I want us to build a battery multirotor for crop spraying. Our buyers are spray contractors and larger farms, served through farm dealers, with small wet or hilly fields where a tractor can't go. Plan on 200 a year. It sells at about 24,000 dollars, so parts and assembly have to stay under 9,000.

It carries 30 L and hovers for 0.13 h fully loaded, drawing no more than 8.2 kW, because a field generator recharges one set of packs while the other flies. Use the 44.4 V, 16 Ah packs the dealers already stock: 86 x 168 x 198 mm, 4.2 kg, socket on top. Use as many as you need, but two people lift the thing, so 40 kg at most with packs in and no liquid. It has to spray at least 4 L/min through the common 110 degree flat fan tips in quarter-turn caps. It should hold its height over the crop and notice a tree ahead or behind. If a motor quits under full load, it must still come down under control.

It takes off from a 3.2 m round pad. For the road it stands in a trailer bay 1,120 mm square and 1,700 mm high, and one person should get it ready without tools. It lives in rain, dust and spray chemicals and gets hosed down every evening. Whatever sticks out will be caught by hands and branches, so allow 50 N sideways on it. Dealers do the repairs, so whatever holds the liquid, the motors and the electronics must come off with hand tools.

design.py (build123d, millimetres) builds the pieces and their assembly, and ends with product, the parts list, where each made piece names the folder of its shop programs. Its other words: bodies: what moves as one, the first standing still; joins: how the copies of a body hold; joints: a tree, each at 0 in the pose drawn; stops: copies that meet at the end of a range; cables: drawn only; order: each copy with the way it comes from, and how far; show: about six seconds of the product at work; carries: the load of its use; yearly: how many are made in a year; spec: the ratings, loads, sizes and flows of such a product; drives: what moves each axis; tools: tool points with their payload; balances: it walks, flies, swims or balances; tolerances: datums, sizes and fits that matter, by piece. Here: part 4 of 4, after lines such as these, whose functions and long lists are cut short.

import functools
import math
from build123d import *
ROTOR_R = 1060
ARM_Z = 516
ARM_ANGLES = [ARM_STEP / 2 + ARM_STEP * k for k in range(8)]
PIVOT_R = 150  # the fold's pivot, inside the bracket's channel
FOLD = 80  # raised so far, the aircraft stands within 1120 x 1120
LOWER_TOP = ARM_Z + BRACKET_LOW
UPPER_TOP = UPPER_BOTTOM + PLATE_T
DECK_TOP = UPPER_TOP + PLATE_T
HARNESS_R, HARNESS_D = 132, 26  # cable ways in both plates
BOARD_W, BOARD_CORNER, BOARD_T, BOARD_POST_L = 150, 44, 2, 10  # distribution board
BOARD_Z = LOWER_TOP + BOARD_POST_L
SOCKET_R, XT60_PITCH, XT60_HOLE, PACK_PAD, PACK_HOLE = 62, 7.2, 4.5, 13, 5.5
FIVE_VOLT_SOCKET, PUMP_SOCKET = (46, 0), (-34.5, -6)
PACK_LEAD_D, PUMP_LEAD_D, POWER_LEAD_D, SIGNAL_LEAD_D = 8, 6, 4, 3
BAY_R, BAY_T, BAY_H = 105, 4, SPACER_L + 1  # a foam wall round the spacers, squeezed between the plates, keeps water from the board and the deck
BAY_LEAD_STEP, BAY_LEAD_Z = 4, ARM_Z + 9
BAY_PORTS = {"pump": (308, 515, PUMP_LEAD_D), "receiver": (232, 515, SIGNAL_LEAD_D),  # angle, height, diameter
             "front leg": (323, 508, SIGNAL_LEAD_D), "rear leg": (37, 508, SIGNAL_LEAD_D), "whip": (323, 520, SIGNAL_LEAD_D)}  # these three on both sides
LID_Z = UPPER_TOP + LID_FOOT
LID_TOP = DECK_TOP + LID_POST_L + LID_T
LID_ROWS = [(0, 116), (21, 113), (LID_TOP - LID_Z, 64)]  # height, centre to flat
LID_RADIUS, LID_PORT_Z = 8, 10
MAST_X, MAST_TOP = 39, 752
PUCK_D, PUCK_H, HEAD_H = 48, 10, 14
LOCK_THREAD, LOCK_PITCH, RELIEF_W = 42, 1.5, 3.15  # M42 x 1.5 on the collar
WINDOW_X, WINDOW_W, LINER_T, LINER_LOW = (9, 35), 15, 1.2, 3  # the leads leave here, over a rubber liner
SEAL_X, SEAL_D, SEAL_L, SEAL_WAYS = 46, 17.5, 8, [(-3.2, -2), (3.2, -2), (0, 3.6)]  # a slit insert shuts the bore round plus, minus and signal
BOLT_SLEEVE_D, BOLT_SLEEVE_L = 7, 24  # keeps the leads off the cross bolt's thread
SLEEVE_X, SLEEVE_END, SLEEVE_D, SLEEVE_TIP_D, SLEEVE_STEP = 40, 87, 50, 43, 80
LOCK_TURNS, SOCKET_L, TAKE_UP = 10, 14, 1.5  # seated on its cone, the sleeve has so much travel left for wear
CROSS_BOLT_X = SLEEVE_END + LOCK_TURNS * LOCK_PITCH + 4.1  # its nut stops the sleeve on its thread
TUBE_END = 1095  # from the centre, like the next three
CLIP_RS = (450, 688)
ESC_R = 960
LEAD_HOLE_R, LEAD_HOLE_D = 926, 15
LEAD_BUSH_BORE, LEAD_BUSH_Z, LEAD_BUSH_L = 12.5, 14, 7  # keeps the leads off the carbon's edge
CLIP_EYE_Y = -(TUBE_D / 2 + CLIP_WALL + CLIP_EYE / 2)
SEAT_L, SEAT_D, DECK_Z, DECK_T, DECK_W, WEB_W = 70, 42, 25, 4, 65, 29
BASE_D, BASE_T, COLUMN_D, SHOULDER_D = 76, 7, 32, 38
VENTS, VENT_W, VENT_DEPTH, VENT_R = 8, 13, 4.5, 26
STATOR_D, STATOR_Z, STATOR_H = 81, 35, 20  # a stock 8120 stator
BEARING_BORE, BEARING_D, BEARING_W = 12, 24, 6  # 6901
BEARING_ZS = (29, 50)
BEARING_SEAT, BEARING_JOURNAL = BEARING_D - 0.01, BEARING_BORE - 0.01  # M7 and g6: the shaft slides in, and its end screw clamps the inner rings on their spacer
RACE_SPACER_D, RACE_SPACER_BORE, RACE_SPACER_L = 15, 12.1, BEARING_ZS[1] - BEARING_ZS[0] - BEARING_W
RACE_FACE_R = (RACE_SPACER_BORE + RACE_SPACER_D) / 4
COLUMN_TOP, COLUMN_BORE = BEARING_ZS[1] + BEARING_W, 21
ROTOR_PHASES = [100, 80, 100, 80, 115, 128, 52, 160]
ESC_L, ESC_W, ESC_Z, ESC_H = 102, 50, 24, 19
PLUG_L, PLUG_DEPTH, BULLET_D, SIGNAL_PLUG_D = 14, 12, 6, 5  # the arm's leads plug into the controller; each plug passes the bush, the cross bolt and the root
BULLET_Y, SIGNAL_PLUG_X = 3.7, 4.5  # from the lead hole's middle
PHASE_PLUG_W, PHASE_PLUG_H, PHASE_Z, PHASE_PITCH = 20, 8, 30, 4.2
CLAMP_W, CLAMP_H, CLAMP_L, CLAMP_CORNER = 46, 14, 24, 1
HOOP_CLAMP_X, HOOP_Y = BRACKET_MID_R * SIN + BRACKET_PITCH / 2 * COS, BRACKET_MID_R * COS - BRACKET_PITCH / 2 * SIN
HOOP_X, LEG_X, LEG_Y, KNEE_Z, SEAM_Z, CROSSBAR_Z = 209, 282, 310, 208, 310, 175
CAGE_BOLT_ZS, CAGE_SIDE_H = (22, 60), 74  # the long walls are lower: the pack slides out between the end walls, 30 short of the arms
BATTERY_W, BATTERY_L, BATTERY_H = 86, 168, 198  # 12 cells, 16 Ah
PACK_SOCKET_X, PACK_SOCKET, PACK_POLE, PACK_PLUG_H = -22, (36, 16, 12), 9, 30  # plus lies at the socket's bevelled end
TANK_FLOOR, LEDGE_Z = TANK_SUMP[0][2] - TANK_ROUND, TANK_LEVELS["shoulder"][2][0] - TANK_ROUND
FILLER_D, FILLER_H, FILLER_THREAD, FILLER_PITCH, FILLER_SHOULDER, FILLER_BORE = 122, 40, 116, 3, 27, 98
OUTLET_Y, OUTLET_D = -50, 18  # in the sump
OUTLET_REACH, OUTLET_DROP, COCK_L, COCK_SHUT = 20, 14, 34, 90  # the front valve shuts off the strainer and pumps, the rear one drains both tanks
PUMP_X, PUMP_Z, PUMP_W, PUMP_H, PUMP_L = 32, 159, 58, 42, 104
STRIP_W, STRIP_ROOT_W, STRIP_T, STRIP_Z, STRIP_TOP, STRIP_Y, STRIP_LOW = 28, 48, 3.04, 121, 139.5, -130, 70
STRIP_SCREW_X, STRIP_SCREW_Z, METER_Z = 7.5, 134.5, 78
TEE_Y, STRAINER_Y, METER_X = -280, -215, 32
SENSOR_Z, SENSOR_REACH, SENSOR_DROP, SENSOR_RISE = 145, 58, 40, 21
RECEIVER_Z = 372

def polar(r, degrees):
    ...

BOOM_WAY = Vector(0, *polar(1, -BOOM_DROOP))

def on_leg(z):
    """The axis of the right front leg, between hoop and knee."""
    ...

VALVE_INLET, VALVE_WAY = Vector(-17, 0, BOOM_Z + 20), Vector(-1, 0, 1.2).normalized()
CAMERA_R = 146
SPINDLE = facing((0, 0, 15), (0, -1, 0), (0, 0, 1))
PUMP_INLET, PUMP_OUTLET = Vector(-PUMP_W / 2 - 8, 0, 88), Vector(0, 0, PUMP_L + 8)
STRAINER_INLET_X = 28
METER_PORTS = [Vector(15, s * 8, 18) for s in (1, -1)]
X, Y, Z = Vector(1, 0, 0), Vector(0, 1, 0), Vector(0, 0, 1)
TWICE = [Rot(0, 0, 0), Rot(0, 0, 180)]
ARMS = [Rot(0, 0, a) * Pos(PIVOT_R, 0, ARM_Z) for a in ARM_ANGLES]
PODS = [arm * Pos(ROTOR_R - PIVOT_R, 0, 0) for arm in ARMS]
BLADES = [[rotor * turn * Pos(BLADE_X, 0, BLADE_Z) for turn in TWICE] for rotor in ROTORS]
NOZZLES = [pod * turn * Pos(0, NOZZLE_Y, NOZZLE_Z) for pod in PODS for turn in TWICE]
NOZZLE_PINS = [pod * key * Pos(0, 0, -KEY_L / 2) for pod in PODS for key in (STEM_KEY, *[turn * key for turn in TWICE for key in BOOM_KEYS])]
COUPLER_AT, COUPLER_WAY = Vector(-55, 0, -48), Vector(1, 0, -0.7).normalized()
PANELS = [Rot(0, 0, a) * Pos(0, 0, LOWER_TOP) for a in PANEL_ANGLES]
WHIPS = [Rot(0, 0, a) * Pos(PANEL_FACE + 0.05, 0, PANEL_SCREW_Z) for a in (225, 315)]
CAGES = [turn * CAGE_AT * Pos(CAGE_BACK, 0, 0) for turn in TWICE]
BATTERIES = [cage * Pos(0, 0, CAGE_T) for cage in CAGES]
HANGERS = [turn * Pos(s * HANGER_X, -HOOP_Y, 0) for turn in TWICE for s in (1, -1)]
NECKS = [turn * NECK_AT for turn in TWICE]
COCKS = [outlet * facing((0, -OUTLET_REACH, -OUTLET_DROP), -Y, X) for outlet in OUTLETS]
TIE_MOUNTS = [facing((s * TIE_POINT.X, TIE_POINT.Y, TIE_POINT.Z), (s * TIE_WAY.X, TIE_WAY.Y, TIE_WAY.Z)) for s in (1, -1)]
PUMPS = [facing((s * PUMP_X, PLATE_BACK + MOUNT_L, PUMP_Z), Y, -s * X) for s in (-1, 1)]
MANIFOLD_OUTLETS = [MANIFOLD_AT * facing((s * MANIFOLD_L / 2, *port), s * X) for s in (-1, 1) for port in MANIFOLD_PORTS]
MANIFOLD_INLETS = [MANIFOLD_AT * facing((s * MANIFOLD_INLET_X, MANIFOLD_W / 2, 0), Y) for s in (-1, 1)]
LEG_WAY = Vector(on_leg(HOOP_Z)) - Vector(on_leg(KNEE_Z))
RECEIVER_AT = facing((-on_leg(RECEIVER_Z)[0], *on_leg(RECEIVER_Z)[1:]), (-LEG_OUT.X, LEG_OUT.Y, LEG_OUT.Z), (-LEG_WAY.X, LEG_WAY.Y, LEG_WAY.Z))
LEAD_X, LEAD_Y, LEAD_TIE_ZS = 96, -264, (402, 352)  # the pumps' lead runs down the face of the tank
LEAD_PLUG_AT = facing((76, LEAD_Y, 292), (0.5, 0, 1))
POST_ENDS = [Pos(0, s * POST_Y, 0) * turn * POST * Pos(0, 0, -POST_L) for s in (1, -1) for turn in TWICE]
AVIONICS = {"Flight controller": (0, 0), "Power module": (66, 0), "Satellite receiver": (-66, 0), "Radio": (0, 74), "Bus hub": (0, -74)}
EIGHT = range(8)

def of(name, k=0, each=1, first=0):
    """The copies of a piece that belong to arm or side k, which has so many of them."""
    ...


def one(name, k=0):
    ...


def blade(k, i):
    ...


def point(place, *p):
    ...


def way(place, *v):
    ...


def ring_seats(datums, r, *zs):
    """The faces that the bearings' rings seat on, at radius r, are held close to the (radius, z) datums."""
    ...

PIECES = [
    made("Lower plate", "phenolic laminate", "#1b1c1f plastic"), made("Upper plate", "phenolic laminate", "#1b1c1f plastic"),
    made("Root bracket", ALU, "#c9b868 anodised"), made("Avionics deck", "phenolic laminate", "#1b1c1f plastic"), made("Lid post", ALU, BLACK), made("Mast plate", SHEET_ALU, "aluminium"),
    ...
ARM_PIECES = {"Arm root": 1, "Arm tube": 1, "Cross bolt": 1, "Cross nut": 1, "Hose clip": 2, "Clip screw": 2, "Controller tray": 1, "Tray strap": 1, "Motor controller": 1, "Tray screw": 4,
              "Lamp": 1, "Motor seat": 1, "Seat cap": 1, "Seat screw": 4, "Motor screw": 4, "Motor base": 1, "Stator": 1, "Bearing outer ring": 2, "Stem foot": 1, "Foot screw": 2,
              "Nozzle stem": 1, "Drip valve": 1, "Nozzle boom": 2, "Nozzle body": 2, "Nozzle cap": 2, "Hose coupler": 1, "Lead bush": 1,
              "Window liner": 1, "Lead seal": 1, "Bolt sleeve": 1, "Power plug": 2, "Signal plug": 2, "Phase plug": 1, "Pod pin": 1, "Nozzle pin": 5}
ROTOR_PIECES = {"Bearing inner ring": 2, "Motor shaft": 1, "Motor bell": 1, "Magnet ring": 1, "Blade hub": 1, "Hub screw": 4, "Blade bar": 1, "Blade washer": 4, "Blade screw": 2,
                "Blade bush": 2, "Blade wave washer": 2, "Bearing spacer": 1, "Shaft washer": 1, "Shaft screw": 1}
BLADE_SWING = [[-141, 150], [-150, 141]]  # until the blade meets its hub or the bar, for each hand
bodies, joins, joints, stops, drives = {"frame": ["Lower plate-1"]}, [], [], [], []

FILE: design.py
for k, (arm, pod) in enumerate(zip(ARMS, PODS)):
    n, out = k + 1, way(arm, 1, 0, 0)
    bodies[f"arm {n}"] = [copy for name, each in ARM_PIECES.items() for copy in of(name, k, each)]
    bodies[f"sleeve {n}"] = [one("Lock sleeve", k), one("Sleeve O-ring", k)]
    bodies[f"rotor {n}"] = [copy for name, each in ROTOR_PIECES.items() for copy in of(name, k, each)]
    joints += [
        {"name": f"fold {n}", "type": "hinge", "on": "frame", "moves": f"arm {n}", "at": arm.position, "axis": way(arm, 0, -1, 0), "range": [0, FOLD],
         "after": {f"lock {n}": 360 * LOCK_TURNS}, "holds_by": [one("Pivot washer", 2 * k), one("Arm root", k)]},
        {"name": f"lock {n}", "type": "screw", "on": f"arm {n}", "moves": f"sleeve {n}", "at": point(arm, SLEEVE_X, 0, 0), "axis": out, "pitch": LOCK_PITCH, "range": [0, 360 * LOCK_TURNS],
         "holds_by": [one("Sleeve O-ring", k), one("Arm tube", k)]},
        {"name": f"spin {n}", "type": "hinge", "on": f"arm {n}", "moves": f"rotor {n}", "at": point(pod, 0, 0, STATOR_Z), "axis": Z * (-1) ** k}]
    for i, at in enumerate(BLADES[k]):
        bodies[f"blade {n}{'ab'[i]}"] = [blade(k, i)]
        joints.append({"name": f"blade pivot {n}{'ab'[i]}", "type": "hinge", "on": f"rotor {n}", "moves": f"blade {n}{'ab'[i]}", "at": at.position, "axis": Z, "range": BLADE_SWING[k % 2],
                       "holds_by": [one("Blade washer", 4 * k + 2 * i), blade(k, i)]})
    stops += [{"joint": f"fold {n}", "at": 0, "between": [one("Arm root", k), one("Root bracket", k)]}, {"joint": f"fold {n}", "at": FOLD, "between": [one("Arm root", k), one("Fold catch", k)]},
              {"joint": f"lock {n}", "at": 0, "between": [one("Lock sleeve", k), one("Root bracket", k)]},
              {"joint": f"lock {n}", "at": 360 * LOCK_TURNS, "between": [one("Lock sleeve", k), one("Cross nut", k)]}]
    drives.append({"joint": f"spin {n}", "by": [one("Stator", k), one("Magnet ring", k)], "rated": 3.5, "peak": 5.7, "speed": 4440 * 6})  # 0.095 N m an ampere, at 37 and 60 A
    joins += [[one(name, k), one("Arm tube", k), "glue"] for name in ("Arm root", "Lamp")]
    joins += [[copy, one("Arm tube", k), "clamp"] for copy in of("Motor seat", k) + of("Seat cap", k) + of("Controller tray", k) + of("Tray strap", k) + of("Hose clip", k, 2)]
    joins += [[one(a, k), one(b, k), how] for a, b, how in (("Stator", "Motor base", "glue"), ("Magnet ring", "Motor bell", "glue"), ("Motor shaft", "Motor bell", "press"),
                                                            ("Nozzle stem", "Stem foot", "glue"), ("Window liner", "Arm root", "glue"), ("Lead seal", "Arm root", "press"),
                                                            ("Pod pin", "Motor seat", "press"), ("Phase plug", "Motor controller", "press"))]
    joins += [[pin, host, "press"] for pin, host in zip(of("Nozzle pin", k, 5), (*2 * of("Drip valve", k), one("Nozzle body", 2 * k), one("Drip valve", k), one("Nozzle body", 2 * k + 1)))]
    for i in (2 * k, 2 * k + 1):
        joins += [[one("Bearing outer ring", i), one("Motor base", k), "press"], *[[one(name, i), one("Motor controller", k), "press"] for name in ("Power plug", "Signal plug")],
                  [one("Nozzle boom", i), one("Drip valve", k), "press"], [one("Nozzle body", i), one("Nozzle boom", i), "press"]]
    joins += [[one("Arm plug", k), "Power board-1", "solder"], [one("Arm fuse", k), "Power board-1", "solder"], [one("Lead bush", k), one("Arm tube", k), "press"]]  # only the XT60's socket is soldered, its plug pulls out
for k in (0, 1):
    n = k + 1
    bodies[f"cap {n}"] = [one("Tank cap", k), one("Cap seal", k), one("Vent valve", k)]
    bodies[f"lever {n}"] = of("Valve lever", k)
    bodies[f"pump {n}"] = of("Pump rotor", k)
    joints += [{"name": f"filler {n}", "type": "screw", "on": "frame", "moves": f"cap {n}", "at": point(NECKS[k], 0, 0, FILLER_H), "axis": way(NECKS[k], 0, 0, 1), "pitch": FILLER_PITCH, "range": [0, 1800], "comes_out": True},
               {"name": f"pumping {n}", "type": "hinge", "on": "frame", "moves": f"pump {n}", "at": point(PUMPS[k], 0, 0, 40), "axis": Y}]
    drives.append({"joint": f"pumping {n}", "by": [one("Pump", k), one("Pump rotor", k)], "rated": 0.15, "peak": 0.3, "speed": 3000 * 6})
    valve_name, valve_pair, valve_range = ("shut-off", "drain")[k], [one("Valve lever", k), one("Ball valve", k)], [-k * COCK_SHUT, (1 - k) * COCK_SHUT]
    joints.append({"name": valve_name, "type": "hinge", "on": "frame", "moves": f"lever {n}", "at": (COCKS[k] * SPINDLE).position, "axis": -Z, "range": valve_range, "holds_by": valve_pair})
    stops += [{"joint": valve_name, "at": end, "between": valve_pair} for end in valve_range]
    joins += [[one("Ball valve", k), one("Tank outlet", k), "press"], [one("Vent valve", k), one("Tank cap", k), "snap"], [one("Tie mount", k), "Tank-1", "weld"]]
    joins += [[one("Mast tube", k), one("Stem foot", 8 + k), "glue"], [one("Mast head", k), one("Mast tube", k), "glue"], [one("Satellite antenna", k), one("Mast head", k), "glue"],
              [one("Whip antenna", k), one("Hub panel", 5 + 2 * k), "press"], [one("Tank outlet", k), one("Tank", k), "weld"], [one("Cap seal", k), one("Tank cap", k), "press"],
              [one("Battery", k), one("Battery cage", k), "rests"], [one("Battery plug", k), one("Battery", k), "press"], [one("Bar saddle", k), "Crossbar-1", "clamp"],
              [one("Radar bracket", k), one("Skid", 1 - k), "clamp"], [one("Sensor arm", k), one("Skid", 1 - k), "clamp"]]
    joins += [[one("Filler neck", k), one("Tank", k), "weld"], [one("Battery strap", k), one("Battery", k), "tie"], [one("Battery strap", k), one("Battery cage", k), "tie"]]
    joins += [[copy, one("Battery cage", k), "press"] for copy in of("Cage stud", k, 4)]
    joins += [[one("Leg hoop", k), skid_copy, "weld"] for skid_copy in of("Skid", 0, 2)]  # TIG butt welds; the frame is aged once it is welded
CLAMPED = ["Leg hoop-2", "Leg hoop-1", "Battery hoop-1", "Battery hoop-2", "Leg hoop-1"]
joins += [[one(half, i), CLAMPED[i // 2], "clamp"] for half in ("Clamp seat", "Clamp cap") for i in range(9)]
joins += [[one("Clamp cap", 9 + i), one("Skid", 1 - i % 2), "clamp"] for i in range(4)]
joins += [[one("Bar tee", i), tube_copy, "clamp"] for i in EIGHT for tube_copy in (one("Skid", i // 2 % 2), one("Crossbar", i // 4))]
joins += [[one(name), "Avionics deck-1", "glue"] for name in AVIONICS]  # adhesive pads
joins += [[copy, "Lower plate-1", "snap"] for copy in ("Pack lead grommet-1", *of("Harness grommet", 0, 4))]
joins += [[one("Mast bush", i), seat_copy, "press"] for i, seat_copy in enumerate(of("Stem foot", 0, 2, 8) + of("Mast head", 0, 2) + 2 * ["Mast plate-1"])]
joins += [[one("Tube plug", i), one("Battery hoop", i // 2), "press"] for i in range(4)]
joins += [["Camera-1", "Hub panel-7", "glue"], ["Lid gasket-1", "Upper plate-1", "glue"], ["Camera lead bush-1", "Lid-1", "press"], ["Drain plug-1", "Ball valve-2", "press"]]
joins += [["Bay wall-1", "Lower plate-1", "glue"], *[[one("Hanger knob", i), one("Hanger rod", i), "glue"] for i in range(4)]]

# ---------------------------------------------------------------- cables and hoses
# 44.4 V: two packs in parallel, 185 A in hover and 480 A at peak, through their anti-spark plugs (the hard stop) and 6 AWG leads to the power board.
#   Each of the 8 motor controllers: two 12 AWG wires from its XT60 (60 A peak), its own PWM and telemetry lead from the flight controller,
#   three 12 AWG phase leads to its stator and a lead to its lamp. All of them plug into it, with slack in the tube to lift it off its tray.
#   Pumps: 10 A fuse on the board, one lead to a sealed plug and from there to each pump's own driver, 1.4 A.
# 5 V, 2 x 3 A: two regulators on the board feed the power module. One carries flight controller, satellite receiver, radio and camera (2.2 A),
#   the other the bus hub (2.2 A), and it backs up the flight controller, which reads the packs' voltage from the motor controllers.
#   The camera's lead carries 5 V and Ethernet video to the radio.
#   The bus hub takes 5 V from the power module and only CAN from the flight controller.
#   It carries both to radars, receiver and spray controller; that reads both flowmeters, sets both pumps' speed and switches the purge valve.
# Each arm's plus lead has an 80 A fuse on the board. Each pack's protection board guards the leads up to there, and each controller limits its own current.
# The receiver's kill channel disarms all motor controllers through the flight controller. The motors have no brakes or encoders.
RED, BLACK_LEAD, CLEAR_HOSE = "red rubber", "black rubber", "#e9ebe6 plastic"
cables = []


def lead(d, finish, *stations):
    """Stations are (body, point, direction); without a direction the lead runs from the station before to the one after."""
    spots = [Vector(s[1]) for s in stations]
    ways = [Vector(s[2]) if len(s) > 2 else (spots[min(i + 1, len(spots) - 1)] - spots[i]).normalized() * bool(i < len(spots) - 1) + (spots[i] - spots[max(i - 1, 0)]).normalized() * bool(i)
            if 0 < i < len(spots) - 1 else spots[min(i + 1, len(spots) - 1)] - spots[max(i - 1, 0)] for i, s in enumerate(stations)]
    cables.append({"d": d, "finish": finish, "through": [[s[0], p, v.normalized()] for s, p, v in zip(stations, spots, ways)]})


def route(body, place, *stations):
    """Stations (x, y, z) or (x, y, z, dx, dy, dz), given from a place."""
    return [(body, point(place, *s[:3]), *([way(place, *s[3:])] if len(s) > 3 else [])) for s in stations]


def fixed(*stations, side=1):
    """Stations on the frame; side -1 mirrors them to the left."""
    return route("frame", Pos(), *[tuple(v * (side if i % 3 == 0 else 1) for i, v in enumerate(s)) for s in stations])


def mouth(place, z, sign=1):
    return "frame", point(place, 0, 0, z), way(place, 0, 0, sign)


def through_wall(angle, z, side=1):
    """Stations on both faces of the bay's wall, outward."""
    return fixed(*[(*polar(r, angle), z, *polar(1, angle), 0) for r in (BAY_R, BAY_R + BAY_T)], side=side)


BOARD_TOP = BOARD_Z + BOARD_T
for k, (arm, pod, angle) in enumerate(zip(ARMS, PODS, ARM_ANGLES)):
    body, hole, plug_z = f"arm {k + 1}", LEAD_HOLE_R - PIVOT_R, ESC_Z + PLUG_DEPTH - PLUG_L
    sx, sy = (math.copysign(1, v) for v in polar(1, angle))
    if abs(polar(1, angle)[0]) > 0.5:  # from its socket on the flight controller through the nearest way in the deck
        signal = [(11, 27, DECK_TOP + 11, 0, 0, 1), (26, 27, DECK_TOP + 29, 1, 0, 0), (60, 28, DECK_TOP + 24), (80, 32, UPPER_TOP, 0, 0, -1)]
    else:
        signal = [(11, 38, DECK_TOP + 11, 0, 0, 1), (26, 35, DECK_TOP + 29, 1, -0.2, 0), (52, 33, DECK_TOP + 24), (72, 36, UPPER_TOP, 0, 0, -1), (52, 58, 514, -1, 1, 0), (36, 80, 518)]
    signal = fixed(*[tuple(v * s for v, s in zip(station, 2 * (sx, sy, 1))) for station in signal])
    for side, finish, way_in_seal in zip((-1, 1, 0), (RED, BLACK_LEAD, "white rubber"), SEAL_WAYS):
        d, x, y, socket = POWER_LEAD_D if side else SIGNAL_LEAD_D, hole - SIGNAL_PLUG_X * (not side), side * BULLET_Y, SOCKET_R - PIVOT_R
        start = route("frame", arm, (socket, side * XT60_PITCH / 2, BOARD_TOP + 20 - ARM_Z, 0, 0, 1), (socket + 14, 1.3 * y, 18, 1, 0, 0)) if side else signal
        lead(d, finish, *start, *through_wall(angle + side * BAY_LEAD_STEP, BAY_LEAD_Z),
             *route(body, arm, (2, y, 17.5, 1, 0, 0), (22, y, 9, 1, 0, -1.2), (WINDOW_X[1] - 1, y, 0.5, 1, 0, 0), *[(SEAL_X + t, *way_in_seal, 1, 0, 0) for t in (0, SEAL_L)], (CROSS_BOLT_X, y, (BOLT_SLEEVE_D + d) / 2, 1, 0, 0),
                    (CROSS_BOLT_X + 60, y, 0, 1, 0, 0), (x - 14, y, 0, 1, 0, 0), (x, y, LEAD_BUSH_Z, 0, 0, 1), (x, y, plug_z, 0, 0, 1)))
    for y in (-PHASE_PITCH, 0, PHASE_PITCH):
        lead(POWER_LEAD_D, BLACK_LEAD, *route(body, pod, (ESC_R + ESC_L / 2 + PLUG_L - PLUG_DEPTH - ROTOR_R, y, PHASE_Z, 1, 0, 0), (-BASE_D / 2, y, PHASE_Z, 1, 0, 0), (-27, y, STATOR_Z - 2, 1, 0, 0.5)))
    x = hole + SIGNAL_PLUG_X
    lead(2, BLACK_LEAD, *route(body, arm, (x, 0, plug_z, 0, 0, -1), (x, 0, LEAD_BUSH_Z, 0, 0, -1), (hole + 20, 0, 2, 1, 0, 0), (TUBE_END - PIVOT_R - 8, 0, 0, 1, 0, 0)))

for turn, pack in zip(TWICE, BATTERIES):  # battery leads, from under the board: pads, leads and keyed plug are alike for both packs, turned half round
    for finish, y in ((RED, -PACK_POLE), (BLACK_LEAD, PACK_POLE)):
        lead(PACK_LEAD_D, finish, *route("frame", turn, *[(PACK_PAD, math.copysign(PACK_PAD, y), z, 0, 0, -1) for z in (BOARD_Z, LOWER_TOP - 5)], (44, y, 458, 1, 0, 0), (160, y, 466, 1, 0, 0.1), (232, y, 500, 1, 0, 0), (268, y, 468, 0, 0, -1)),
             *route("frame", pack, (PACK_SOCKET_X, y, BATTERY_H - PACK_SOCKET[2] + PACK_PLUG_H, 0, 0, -1)))

DECK = DECK_TOP + 7
lead(4, BLACK_LEAD, *fixed((*FIVE_VOLT_SOCKET, BOARD_TOP + 6, 0, 0, 1), (62, 10, 524), (78, 26, UPPER_TOP, 0, 0, 1), (74, 19, DECK_TOP + 22), (70, 8, DECK_TOP + 14, 0, -0.3, -1)))  # 5 V
lead(3, BLACK_LEAD, *fixed((52, 8, DECK, -1, 0, 0), (23, 8, DECK, -1, 0, 0)))  # power module to flight controller
lead(3, BLACK_LEAD, *fixed((58, -19, DECK, 0, -1, 0), (53, -48, DECK), (32, -62, DECK, -1, 0, 0)))  # power module to bus hub
lead(3, BLACK_LEAD, *fixed((-52, 8, DECK, 1, 0, 0), (-23, 8, DECK, 1, 0, 0)))  # satellite receiver
for s in (1, -1):
    lead(3, BLACK_LEAD, *fixed((0, s * 47, DECK, 0, s, 0), (0, s * 57, DECK, 0, s, 0)))  # radio and bus hub
    lead(2.5, BLACK_LEAD, *fixed((s * MAST_X, 0, MAST_TOP - PUCK_H, 0, 0, -1), (s * MAST_X, 0, LID_TOP - 7, 0, 0, -1), *([(32, -14, 580, 0, -1, 0), (0, -30, 578, -1, 0, 0), (-40, -18, 578, -1, 0.4, -0.2)] if s > 0 else []),
                                 (-66, -4 * s - 4, DECK_TOP + 16, -0.3, 0, -1)))  # satellite antennas
    lead(2.5, BLACK_LEAD, *fixed((32, 74, DECK, 1, 0, 0), (62, 60, DECK + 6), (80, 38, UPPER_TOP, 0, -0.3, -1), (86, 4, 514), (74, -40, 516), side=s), *through_wall(*BAY_PORTS["whip"][:2], s),
         ("frame", point(WHIPS[s > 0], -5, 0, 0), way(WHIPS[s > 0], 1, 0, 0)))  # whip antennas
lead(3, BLACK_LEAD, *fixed((-28, 57, DECK, 0, -1, 0), (-30, 8, DECK + 6), (-28, -50, DECK + 10), (-4, -88, DECK + 10), (0, -LID_ROWS[0][1] + 2, LID_Z + LID_PORT_Z, 0, -1, 0),
                           (0, -119, 566, 0, 0, 1), (0, 12 - CAMERA_R, 578, 0, -1, 0)))  # radio to camera

WAY = HARNESS_R * math.sqrt(0.5)
lead(PUMP_LEAD_D, BLACK_LEAD, *fixed((*PUMP_SOCKET, BOARD_TOP + 10, 0, 0, 1), (-12, -22, 528), (38, -48, 524)), *through_wall(*BAY_PORTS["pump"][:2]),
     *fixed((WAY - 3, -WAY - 2, LOWER_TOP, 0, 0, -1), (LEAD_X, -HOOP_Y, 448, 0, -1, 0),
            (LEAD_X, -222, 446, 0, -1, 0), (LEAD_X, LEAD_Y, LEAD_TIE_ZS[0] + 5, 0, 0, -1), (LEAD_X, LEAD_Y, LEAD_TIE_ZS[1] - 5, 0, 0, -1)),
     mouth(LEAD_PLUG_AT, 30, -1), mouth(LEAD_PLUG_AT, -28, -1))  # to the pumps' plug
PUMP_TOP = PUMP_Z + PUMP_H / 2 - 1
for s in (1, -1):  # on to each pump, and its speed signal from the spray controller
    lead(4, BLACK_LEAD, mouth(LEAD_PLUG_AT, -30, -1), *fixed((30 + 10 * s, -252, 222), (s * PUMP_X, -240, PUMP_TOP, 0, 0, -1)))
    lead(2.5, BLACK_LEAD, *fixed((s * PUMP_X, -262, PUMP_TOP - PUMP_H + 2, 0, 0, -1), (s * PUMP_X + 25, -262, 131, 1, 0, 0), (130, -272, 130), (198, -290 - 3 * s, SENSOR_Z - SENSOR_DROP, 0.5, 0, -1)))
lead(3, BLACK_LEAD, *fixed((16, -282, 214, 1, 0, 0), (76, -296, 212), (130, -296, 150), (172, -290, 128), (191, -284, SENSOR_Z - SENSOR_DROP, 0.3, 0, -1)))  # purge valve, from the spray controller's switched output


def down_leg(sx, sy, *rest):
    """A bus lead from the hub down the inside of a leg."""
    bay = [(32, -70, DECK, 1, 0, 0), (64, -58, DECK + 6), (80, -36, UPPER_TOP, 0, 0.2, -1), *([(82, -4, 508), (74, 40, 507)] if sy > 0 else [(73, -44, 514)])]
    under = [(WAY + 3, sy * (WAY - 3), LOWER_TOP, 0, 0, -1), (118, sy * 96, 466), (160, sy * 106, 456)]
    leg = [(x - (36 if z > SEAM_Z else 18), -sy * y, z, -LEG_WAY.X, sy * LEG_WAY.Y, -LEG_WAY.Z) for x, y, z in map(on_leg, (425, RECEIVER_Z, SEAM_Z, KNEE_Z + 40))]
    lead(3, BLACK_LEAD, *fixed(*bay, side=sx), *through_wall(*BAY_PORTS["rear leg" if sy > 0 else "front leg"][:2], sx), *fixed(*under, *leg, *rest, side=sx))


down_leg(-1, -1, (222, -286, 195), (180, -290, 156), (160, -318, 140), (174, -335, 135, 1, 0, 0))  # forward radar
down_leg(1, 1, (222, 286, 195), (180, 290, 156), (160, 318, 140), (174, 335, 135, 1, 0, 0))  # rear radar
down_leg(-1, 1, (215, 290, 195), (196, 296, 135), (202, 303, SENSOR_Z - SENSOR_DROP, 0, 0, -1))  # height radar
down_leg(1, -1, (215, -290, 195), (170, -296, 110), (187, -303, 90, 1, 0, 0))  # spray controller
lead(3, BLACK_LEAD, *fixed((-32, -66, DECK, -1, 0, 0), (-64, -56, DECK + 6), (-82, -32, UPPER_TOP, 0, 0.2, -1), (-70, -44, 518), (-59, -66, 515)), *through_wall(*BAY_PORTS["receiver"][:2]),
     *fixed((-WAY + 3, -WAY - 3, LOWER_TOP, 0, 0, -1), (-116, -100, 460), (-162, -106, 450), (-178, -176, 420),
            (-205, -246, 392), (-244, -256, 388)), ("frame", point(RECEIVER_AT, 0, -23, CLAMP_H + 9), way(RECEIVER_AT, 0, 1, 0)))  # receiver
for s in (1, -1):  # flowmeters
    lead(2.5, BLACK_LEAD, *fixed((s * METER_X, STRIP_Y - 19, METER_Z, 0, -1, 0), (s * 15 + 35, -178, METER_Z), (110, -225, 84), (170, -278, 116), (194, -290 - 3 * s, SENSOR_Z - SENSOR_DROP, 0.3, 0, -1)))

# Liquid: both sumps, shut-off valve, strainer, tee, then on each side flowmeter, pump, half of the manifold and four arms.
SUMP_Z = TANK_FLOOR - OUTLET_DROP
lead(10, CLEAR_HOSE, *fixed((0, -OUTLET_Y - OUTLET_REACH, SUMP_Z, 0, -1, 0), (0, OUTLET_Y + OUTLET_REACH, SUMP_Z, 0, -1, 0)))
lead(10, CLEAR_HOSE, *fixed((0, OUTLET_Y - OUTLET_REACH - COCK_L, SUMP_Z, 0, -1, 0), (24, -146, 129), (STRAINER_INLET_X, STRAINER_Y + 20, STRIP_Z - 9, 0, -1, 0)))
lead(10, CLEAR_HOSE, *fixed((0, STRAINER_Y - 20, STRIP_Z - 9, 0, -1, 0), (0, TEE_Y + 20, STRIP_Z - 9, 0, -1, 0)))
for k, s in enumerate((-1, 1)):
    port_x, port_z = METER_X + METER_PORTS[0].X, METER_Z + METER_PORTS[0].Z
    lead(10, CLEAR_HOSE, *fixed((28, TEE_Y, STRIP_Z - 9, 1, 0, 0), (88, -232, 108, 0, 1, -0.1), (90, -185, 102, 0, 1, -0.1), (port_x, STRIP_Y - 11, port_z, -1, 0, 0), side=s))
    lead(10, CLEAR_HOSE, *fixed((port_x, STRIP_Y + 5, port_z, 1, 0, 0), (120, -125, 92 + 22 * k, 1, 0, 0.3 * k), (170 + 25 * k, -165, 108 + 42 * k, 0, -1, 0.5), (125, -208, 150 + 14 * k, -1, 0, 0.3 - 0.3 * k), side=s),
         ("frame", point(PUMPS[k], PUMP_INLET), -s * X))
    lead(8, CLEAR_HOSE, ("frame", point(PUMPS[k], PUMP_OUTLET), Y), *fixed((62, -152, 170, 1, 0, 0.3), (92, -184, 186, 0, -1, 0.2), side=s), mouth(MANIFOLD_INLETS[k], 18, -1))
lead(6, CLEAR_HOSE, *fixed((0, -266, 216, 0, 1, 0), (0, -248, 196, 0, 0, -1), (0, -248, 152, 0, 0, -1), (18, -248, 134, 1, 0, -0.3), (34, -248, 108, 0, 0, -1)))  # the purge valve drains between the pumps
ARM_HOSES = {  # side: for the front, second, third and rear arm the way from the manifold to the first clip; the loops are the slack for folding
    -1: [[(150, -290, 184), (262, -350, 215), (290, -370, 290), (235, -330, 420), (120, -250, 476)],
         [(150, -274, 192), (235, -300, 270), (240, -290, 385), (170, -205, 452), (205, -100, 455)],
         [(130, -272, 225), (165, -255, 300), (135, -238, 405), (110, -188, 446, 0, 1, 0), (120, 10, 447, 0.2, 1, 0), (200, 100, 452), (300, 135, 440)],
         [(125, -285, 228), (152, -262, 300), (122, -242, 408), (94, -192, 447, 0, 1, 0), (88, 120, 446, 0, 1, 0), (112, 215, 452), (135, 310, 360)]],
    1: [[(140, -288, 172), (185, -345, 245), (228, -365, 355), (200, -280, 425), (120, -250, 470)],
        [(135, -274, 186), (172, -325, 240), (200, -290, 315), (208, -170, 365), (192, -105, 425), (215, -98, 458)],
        [(130, -268, 205), (160, -215, 245), (202, -20, 310), (196, 92, 410), (232, 104, 452), (312, 130, 352)],
        [(125, -284, 208), (150, -205, 240), (192, 100, 265), (192, 240, 365), (122, 245, 465), (140, 325, 392)]]}
for side, arms in ((-1, (5, 4, 3, 2)), (1, (6, 7, 0, 1))):
    for k, port, stations in zip(arms, (3, 1, 0, 2), ARM_HOSES[side]):
        clips = [(r - PIVOT_R, 0, CLIP_EYE_Y, 1, 0, 0) for r in CLIP_RS]
        lead(6, CLEAR_HOSE, mouth(MANIFOLD_OUTLETS[4 * (side > 0) + port], 16), *fixed(*stations, side=side), *route(f"arm {k + 1}", ARMS[k], *clips, (ESC_R - PIVOT_R - 30, 0, -28, 1, 0, 0)),
             *route(f"arm {k + 1}", PODS[k], *[(*(COUPLER_AT + COUPLER_WAY * t), *COUPLER_WAY) for t in (-13, 13)], (*VALVE_INLET, *-VALVE_WAY)))

# ---------------------------------------------------------------- order of assembly
def put(copies, direction=None, travel=None):
    copies = [copies] if isinstance(copies, str) else copies
    return {"put": copies, "from": direction, "travel": travel} if direction is not None else {"put": copies}


def by_path(copies, *moves):
    return {"put": [copies] if isinstance(copies, str) else copies, "path": moves}


def group(name, steps, direction=None, travel=None, path=None):
    return [{"group": name, "steps": steps}, by_path(f"@{name}", *path) if path else put(f"@{name}", direction, travel)]


def clamp_steps(first, count, up):
    return [put(of("Clamp seat", 0, count, first), up, 15), put(of("Clamp cap", 0, count, first), -up, 15), put(of("Clamp screw", 0, 2 * count, 2 * first), -up, 28)]


def every(name, count, first=0):
    return of(name, 0, count, first)


def motor_steps(k):
    rotor = [put(of("Motor bell", k)), put(of("Motor shaft", k), Z, 45), put(of("Magnet ring", k), -Z, 40)]
    lower, upper = ([one("Bearing outer ring", i), one("Bearing inner ring", i)] for i in (2 * k, 2 * k + 1))
    return [put(of("Motor base", k)), put(lower, -Z, 20), put(of("Bearing spacer", k), Z, 25), put(upper, Z, 20), put(of("Stator", k), Z, 30), *group(f"bell {k + 1}", rotor, Z, 40),
            put(of("Shaft washer", k), -Z, 10), put(of("Shaft screw", k), -Z, 18),
            *group(f"seat {k + 1}", [put(of("Motor seat", k)), put(of("Pod pin", k), Z, 12)], -Z, 10), put(of("Motor screw", k, 4), -Z, 14)]


def nozzle_steps(k):
    steps = [put(of("Seat cap", k)), put(of("Stem foot", k), -Z, 10), put(of("Foot screw", k, 2), -Z, 14), put(of("Nozzle stem", k), -Z, 15), put(of("Drip valve", k), -Z, 20)]
    for i in (2 * k, 2 * k + 1):
        steps += [put(one("Nozzle boom", i), way(NOZZLES[i], 0, 1, 0), 20), put(one("Nozzle body", i), way(NOZZLES[i], BOOM_WAY), 20)]
    return steps + [put(one("Nozzle pin", i), way(NOZZLE_PINS[i], 0, 0, 1), 18) for i in range(5 * k, 5 * k + 5)] + [put(of("Nozzle cap", k, 2), -Z, 12)]


def arm_steps(k):
    out, side = way(ARMS[k], 1, 0, 0), way(ARMS[k], 0, 1, 0)
    lined = [put(of("Arm root", k)), put(of("Window liner", k), Z, 15), put(of("Lead seal", k), out, 90)]
    plugged = [put(of("Motor controller", k)), put(of("Power plug", k, 2) + of("Signal plug", k, 2), -Z, 15), put(of("Phase plug", k), out, 15)]
    return [put(of("Root bracket", k)), *group(f"root {k + 1}", lined, Z, 50), put(of("Pivot washer", k, 2), Z, 35), put(of("Pivot spring", k), side, 10), put(of("Pivot bolt", k), side, 55),
            put(of("Nut washer", k), -side, 18), put(of("Pivot nut", k), -side, 18), put(of("Bolt sleeve", k), out, 32),
            put(of("Arm tube", k), out, 65), *group(f"sleeve {k + 1}", [put(of("Lock sleeve", k)), put(of("Sleeve O-ring", k), out, 12)], out, 910),
            put(of("Cross bolt", k), side, 50), put(of("Cross nut", k), -side, 10),
            put(one("Hose clip", 2 * k), out, 655), put(one("Hose clip", 2 * k + 1), out, 415), put(of("Clip screw", k, 2), Z, 14),
            put(of("Controller tray", k), Z, 15), put(of("Lead bush", k), Z, 15), put(of("Lamp", k), out, 15),
            *group(f"motor {k + 1}", motor_steps(k), Z, 25), *group(f"nozzles {k + 1}", nozzle_steps(k), -Z, 25), put(of("Seat screw", k, 4), -Z, 18),
            *group(f"controller {k + 1}", plugged, path=[Z * 5, -out * 30, Z * 40]), put(of("Tray strap", k), -Z, 35), put(of("Tray screw", k, 4), -Z, 40)]


def propeller_steps(k):
    washers = of("Blade washer", k, 4)
    return [put(of("Blade hub", k), Z, 10), put(of("Hub screw", k, 4), Z, 12), put(of("Blade bush", k, 2), Z, 10), put(of("Blade wave washer", k, 2), Z, 15),
            put(washers[0::2], Z, 15), put([blade(k, 0), blade(k, 1)], Z, 15), put(washers[1::2], Z, 10),
            put(of("Blade bar", k), Z, 10), put(of("Blade screw", k, 2), Z, 25)]


def tank_steps(k):
    steps = [put(of("Tank", k)), put(of("Tank outlet", k), -Z, 22), put(of("Filler neck", k), way(NECKS[k], 0, 0, 1), 20), put([one("Ball valve", k), one("Valve lever", k)], way(COCKS[k], 0, 0, 1), 12)]
    return steps + ([put("Drain plug-1", Y, 12)] if k else [put(one("Tie mount", i), way(at, 0, 0, 1), 10) for i, at in enumerate(TIE_MOUNTS)])

def cap_steps(k):
    up = way(NECKS[k], 0, 0, 1)
    return [put(of("Tank cap", k)), put(of("Cap seal", k), -up, 18), put(of("Vent valve", k), up, 15)]


def hanger_steps(i):
    return [put(of("Hanger knob", i)), put(of("Knob wave washer", i), Z, 18), put(of("Hanger washer", i), Z, 18), put(of("Hanger rod", i), Z, 18)]


def crossbar_steps(k):
    front, rear = (4 * k, 4 * k + 3), (4 * k + 1, 4 * k + 2)
    return [put([one("Bar tee", i) for i in front], -Y, 20), put(of("Crossbar", k), Y, 20), put([one("Bar tee", i) for i in rear], Y, 20),
            put([one("Tee screw", i) for i in front], -Y, 23), put([one("Tee screw", i) for i in rear], Y, 23)]


def studded_cage(k):
    out = way(CAGES[k], 1, 0, 0)
    return group(f"cage {k + 1}", [put(of("Battery cage", k)), put(of("Cage stud", k, 4), out, 38)], out, 38)


def sensor_steps(k):
    back = way(TWICE[k], 0, 1, 0)
    radar = [put(of("Radar bracket", k)), put(of("Obstacle radar", k), -back, 10), put(of("Radar screw", k, 2), back, 15)]
    hung = [put(of("Sensor arm", k)), put(("Height radar-1", "Spray controller-1")[k], -Z, 10), put(of("Sensor screw", k, 2), Z, 13)]
    return [*group(f"radar {k + 1}", radar, -back, 20), put(one("Clamp cap", 9 + k), back, 20), put(of("Bracket screw", k, 2), back, 28),
            *group(f"sensor {k + 1}", hung, path=[-back * 60, way(TWICE[k], -1, 0, 0) * 180]), put(one("Clamp cap", 11 + k), back, 20), put(of("Bracket screw", k, 2, 4), back, 28)]


board_steps = [put("Power board-1"), put(every("Arm fuse", 8) + every("Arm plug", 8), Z, 10)]
deck_steps = [put("Avionics deck-1"), put(every("Lid post", 4), Z, 10), put(every("Lid screw", 4), -Z, 14), put([one(name) for name in AVIONICS], Z, 10)]
lid_steps = [put("Lid-1"), put("Camera lead bush-1", -Y, 10), put(every("Stem foot", 2, 8), Z, 10), put("Mast plate-1", -Z, 10), put(every("Mast screw", 4), Z, 15),
             put(every("Mast bush", 2), Z, 20), put(every("Mast bush", 2, 4), -Z, 10), put(every("Mast tube", 2), Z, 15),
             put(every("Mast head", 2), Z, 15), put(every("Mast bush", 2, 2), Z, 10), put(every("Satellite antenna", 2), Z, 10)]
frame_steps = [put("Skid-1"), put(every("Leg hoop", 2), Z, 30), put("Skid-2", -Z, 30), *clamp_steps(0, 4, Z)]
cage_steps = [put("Battery hoop-1"), *studded_cage(0), by_path("Battery hoop-2", way(CAGES[0], -1, 0, 0) * 38, -Y * 60), *studded_cage(1),
              *[put(of(name, k, 4), way(CAGES[k], -1, 0, 0), 36) for k in (0, 1) for name in ("Crush sleeve", "Cage washer", "Cage nut")], *clamp_steps(4, 4, Z),
              *[put(one("Tube plug", i), way(at, 0, 0, -1), 14) for i, at in enumerate(POST_ENDS)]]
strip_steps = [put("Filter strip-1"), put(["Hose tee-1", "Strainer-1"], -Z, 10), put(every("Strip screw", 4), Z, 10), put(every("Flowmeter", 2), -Y, 10), put(every("Strip screw", 2, 4), Y, 10)]
manifold_steps = [put("Manifold-1"), put(every("Outlet fitting", 4), -X, 10), put(every("Outlet fitting", 4, 4), X, 10), put(every("Inlet fitting", 2), Y, 10), put("Purge valve-1", Z, 10),
                  put(every("Valve screw", 2), Z, 28)]
pump_steps = [put("Pump plate-1"), *group("strip", strip_steps, Y, 20), put(every("Strip screw", 2, 6), Y, 10),
              *[step for k in (0, 1) for step in group(f"mounted pump {k + 1}", [put([one("Pump", k), one("Pump rotor", k)]), put(of("Pump mount", k, 4), -Y, 10)], Y, 10)],
              put(every("Pump screw", 8), -Y, 12), *group("manifold", manifold_steps, Z, 20), put(every("Manifold screw", 2), -Y, 15)]
receiver_way = way(RECEIVER_AT, 0, 0, 1)
order = [
    put("Lower plate-1"), put(["Pack lead grommet-1", *every("Harness grommet", 4)], Z, 10), put(every("Board standoff", 4), Z, 10), put(every("Board screw", 4), -Z, 10), *group("board", board_steps, Z, 20), put(every("Board screw", 4, 4), Z, 10),
    put(every("Spacer", 8), Z, 10), put(every("Lower plate screw", 8, 16), -Z, 15), put("Bay wall-1", Z, 55),
    *[step for k in EIGHT for step in (*group(f"whole arm {k + 1}", arm_steps(k), Z, 60), put(of("Lower plate screw", k, 2), -Z, 15))],
    put("Upper plate-1", Z, 20), put(every("Fold catch", 8), Z, 10), put(every("Upper plate screw", 32), Z, 20), *group("deck", deck_steps, Z, 20), put(every("Deck screw", 8), Z, 15),
    *group("landing frame", frame_steps, -Z, 30), *group("battery frame", cage_steps, path=[-Z * 40, X * 700]), put(every("Frame screw", 16), -Z, 45),
    *clamp_steps(8, 1, receiver_way), put("Receiver-1", receiver_way, 10), put(every("Receiver screw", 2), -receiver_way, 38),
    *[by_path(of("Hanger cap", i), X * math.copysign(20, at.position.X), Z * 30) for i, at in enumerate(HANGERS)],
    put(every("Hanger block", 4), -Z, 15), put(every("Hanger bolt", 4), -Z, 15), put(every("Tank rail", 2), -Z, 18), put(every("Rail screw", 8), -Z, 48),
    *crossbar_steps(0), *group("pump unit", pump_steps, path=[Y * 6, -Z * 220]), put(every("Bar saddle", 2), -Y, 20), put(every("Saddle screw", 8), -Y, 15),
    *[step for k in (0, 1) for step in group(f"tank {k + 1}", tank_steps(k), path=[-Z * 32, Y * 700])], put(every("Tank rail", 2, 2), -Z, 20),
    *[step for i in range(4) for step in group(f"hanger {i + 1}", hanger_steps(i), -Z, 155)], *crossbar_steps(1), *sensor_steps(0), *sensor_steps(1),
    *[step for k, at in enumerate(PANELS) for step in (put(of("Hub panel", k), way(at, 1, 0, 0), 70), put(of("Panel screw", k, 2), way(at, 1, 0, 0), 12))],
    *[put(of("Whip antenna", k), way(at, 1, 0, 0), 10) for k, at in enumerate(WHIPS)], put("Camera-1", Z, 10), put("Lid gasket-1", Z, 60),
    *group("lid", lid_steps, Z, 70), put(every("Lid screw", 4, 4), Z, 14), put(every("Hose coupler", 8), -Z, 40), put([*every("Lead tie", 2), "Lead plug-1"], -Y, 100),
    *[step for k in (0, 1) for step in group(f"sealed cap {k + 1}", cap_steps(k), way(NECKS[k], 0, 0, 1), 20)],
    *[step for k in EIGHT for step in propeller_steps(k)],
    *[step for k, at in enumerate(CAGES) for step in (by_path(of("Battery", k), way(at, 0, 0, 1) * CAGE_SIDE_H, way(at, 1, 0, 0) * 150), put(of("Battery plug", k), way(at, 0, 0, 1), 16))],
    {"put": every("Battery strap", 2), "in_place": "tied"},
]


def all_arms(joint, value):
    return {f"{joint} {k + 1}": value for k in EIGHT}


def all_blades(angle):
    return {f"blade pivot {k + 1}{side}": s * angle for k in EIGHT for side, s in (("a", 1), ("b", -1))}


PARKED = {f"spin {k + 1}": 1440 + (-1) ** k * (ARM_ANGLES[k] + 90 - ROTOR_PHASES[k]) for k in EIGHT}  # each hub lies across its arm


product = {
    "name": "Eight-rotor 30 L crop spraying drone",
    "yearly": 200,
    "pieces": {name: entry for piece in PIECES for name, entry in piece.items()},
    "bodies": bodies, "joins": joins, "joints": joints, "stops": stops, "drives": drives, "cables": cables, "order": order,
    "tools": [{"on": one("Tank", k), "at": point(TWICE[k], 0, -HOOP_Y, LEDGE_Z + 30), "payload_kg": 15} for k in (0, 1)],
    "carries": [{"on": of("Tank", k), "newtons": 150} for k in (0, 1)],
    "balances": True,
    "tolerances": {"Motor base": ring_seats([(VENT_R, DECK_Z), (BEARING_SEAT / 2, BEARING_ZS[0])], (COLUMN_BORE + BEARING_D) / 4, BEARING_ZS[0] + BEARING_W, BEARING_ZS[1]),
                   "Bearing spacer": ring_seats([(RACE_FACE_R, 0)], RACE_FACE_R, RACE_SPACER_L)},
    "show": [
        {"move": {**PARKED, "pumping 1": 1440, "pumping 2": 1440}, "seconds": 3, "steady": True},
        {"move": {**all_blades(90), **all_arms("lock", 360 * LOCK_TURNS)}, "seconds": 0.8},
        {"move": all_arms("fold", FOLD), "seconds": 1.2},
        {"move": all_arms("lock", 0), "seconds": 0.5},
        {"move": all_arms("lock", 360 * LOCK_TURNS), "seconds": 0.5},
        {"move": all_arms("fold", 0), "seconds": 1},
        {"move": {**all_blades(0), **all_arms("lock", 0)}, "seconds": 0.6},
    ],
    # 27.8 kg and two packs of 4.2 kg
    "spec": {"grams": 36200, "volts": 44.4, "watts": 8200, "run_hours": 0.13,
             "flows": [{"of": "water", "bar": 4.5, "bore": 2.5, "in": point(MANIFOLD_INLETS[0], 0, 0, 15), "out": point(MANIFOLD_OUTLETS[0], 0, 0, 13)},
                       {"of": "water", "bar": 4.5, "bore": 2.5, "in": point(PODS[0], VALVE_INLET - VALVE_WAY * 2), "out": point(NOZZLES[0], 0, 0, -25)},
                       {"of": "water", "bar": 0.1, "bore": 6, "in": point(COCKS[0], 0, 0, -6), "out": point(COCKS[0], 0, 0, COCK_L - 2), "open": {"shut-off": 0}, "shut": {"shut-off": COCK_SHUT}}],
             "loads": [{"on": one("Motor seat", k), "newtons": 150, "way": Z, "at": point(PODS[k], 0, 0, DECK_Z)} for k in (0, 1)]},  # peak thrust, on an arm of each hand
}
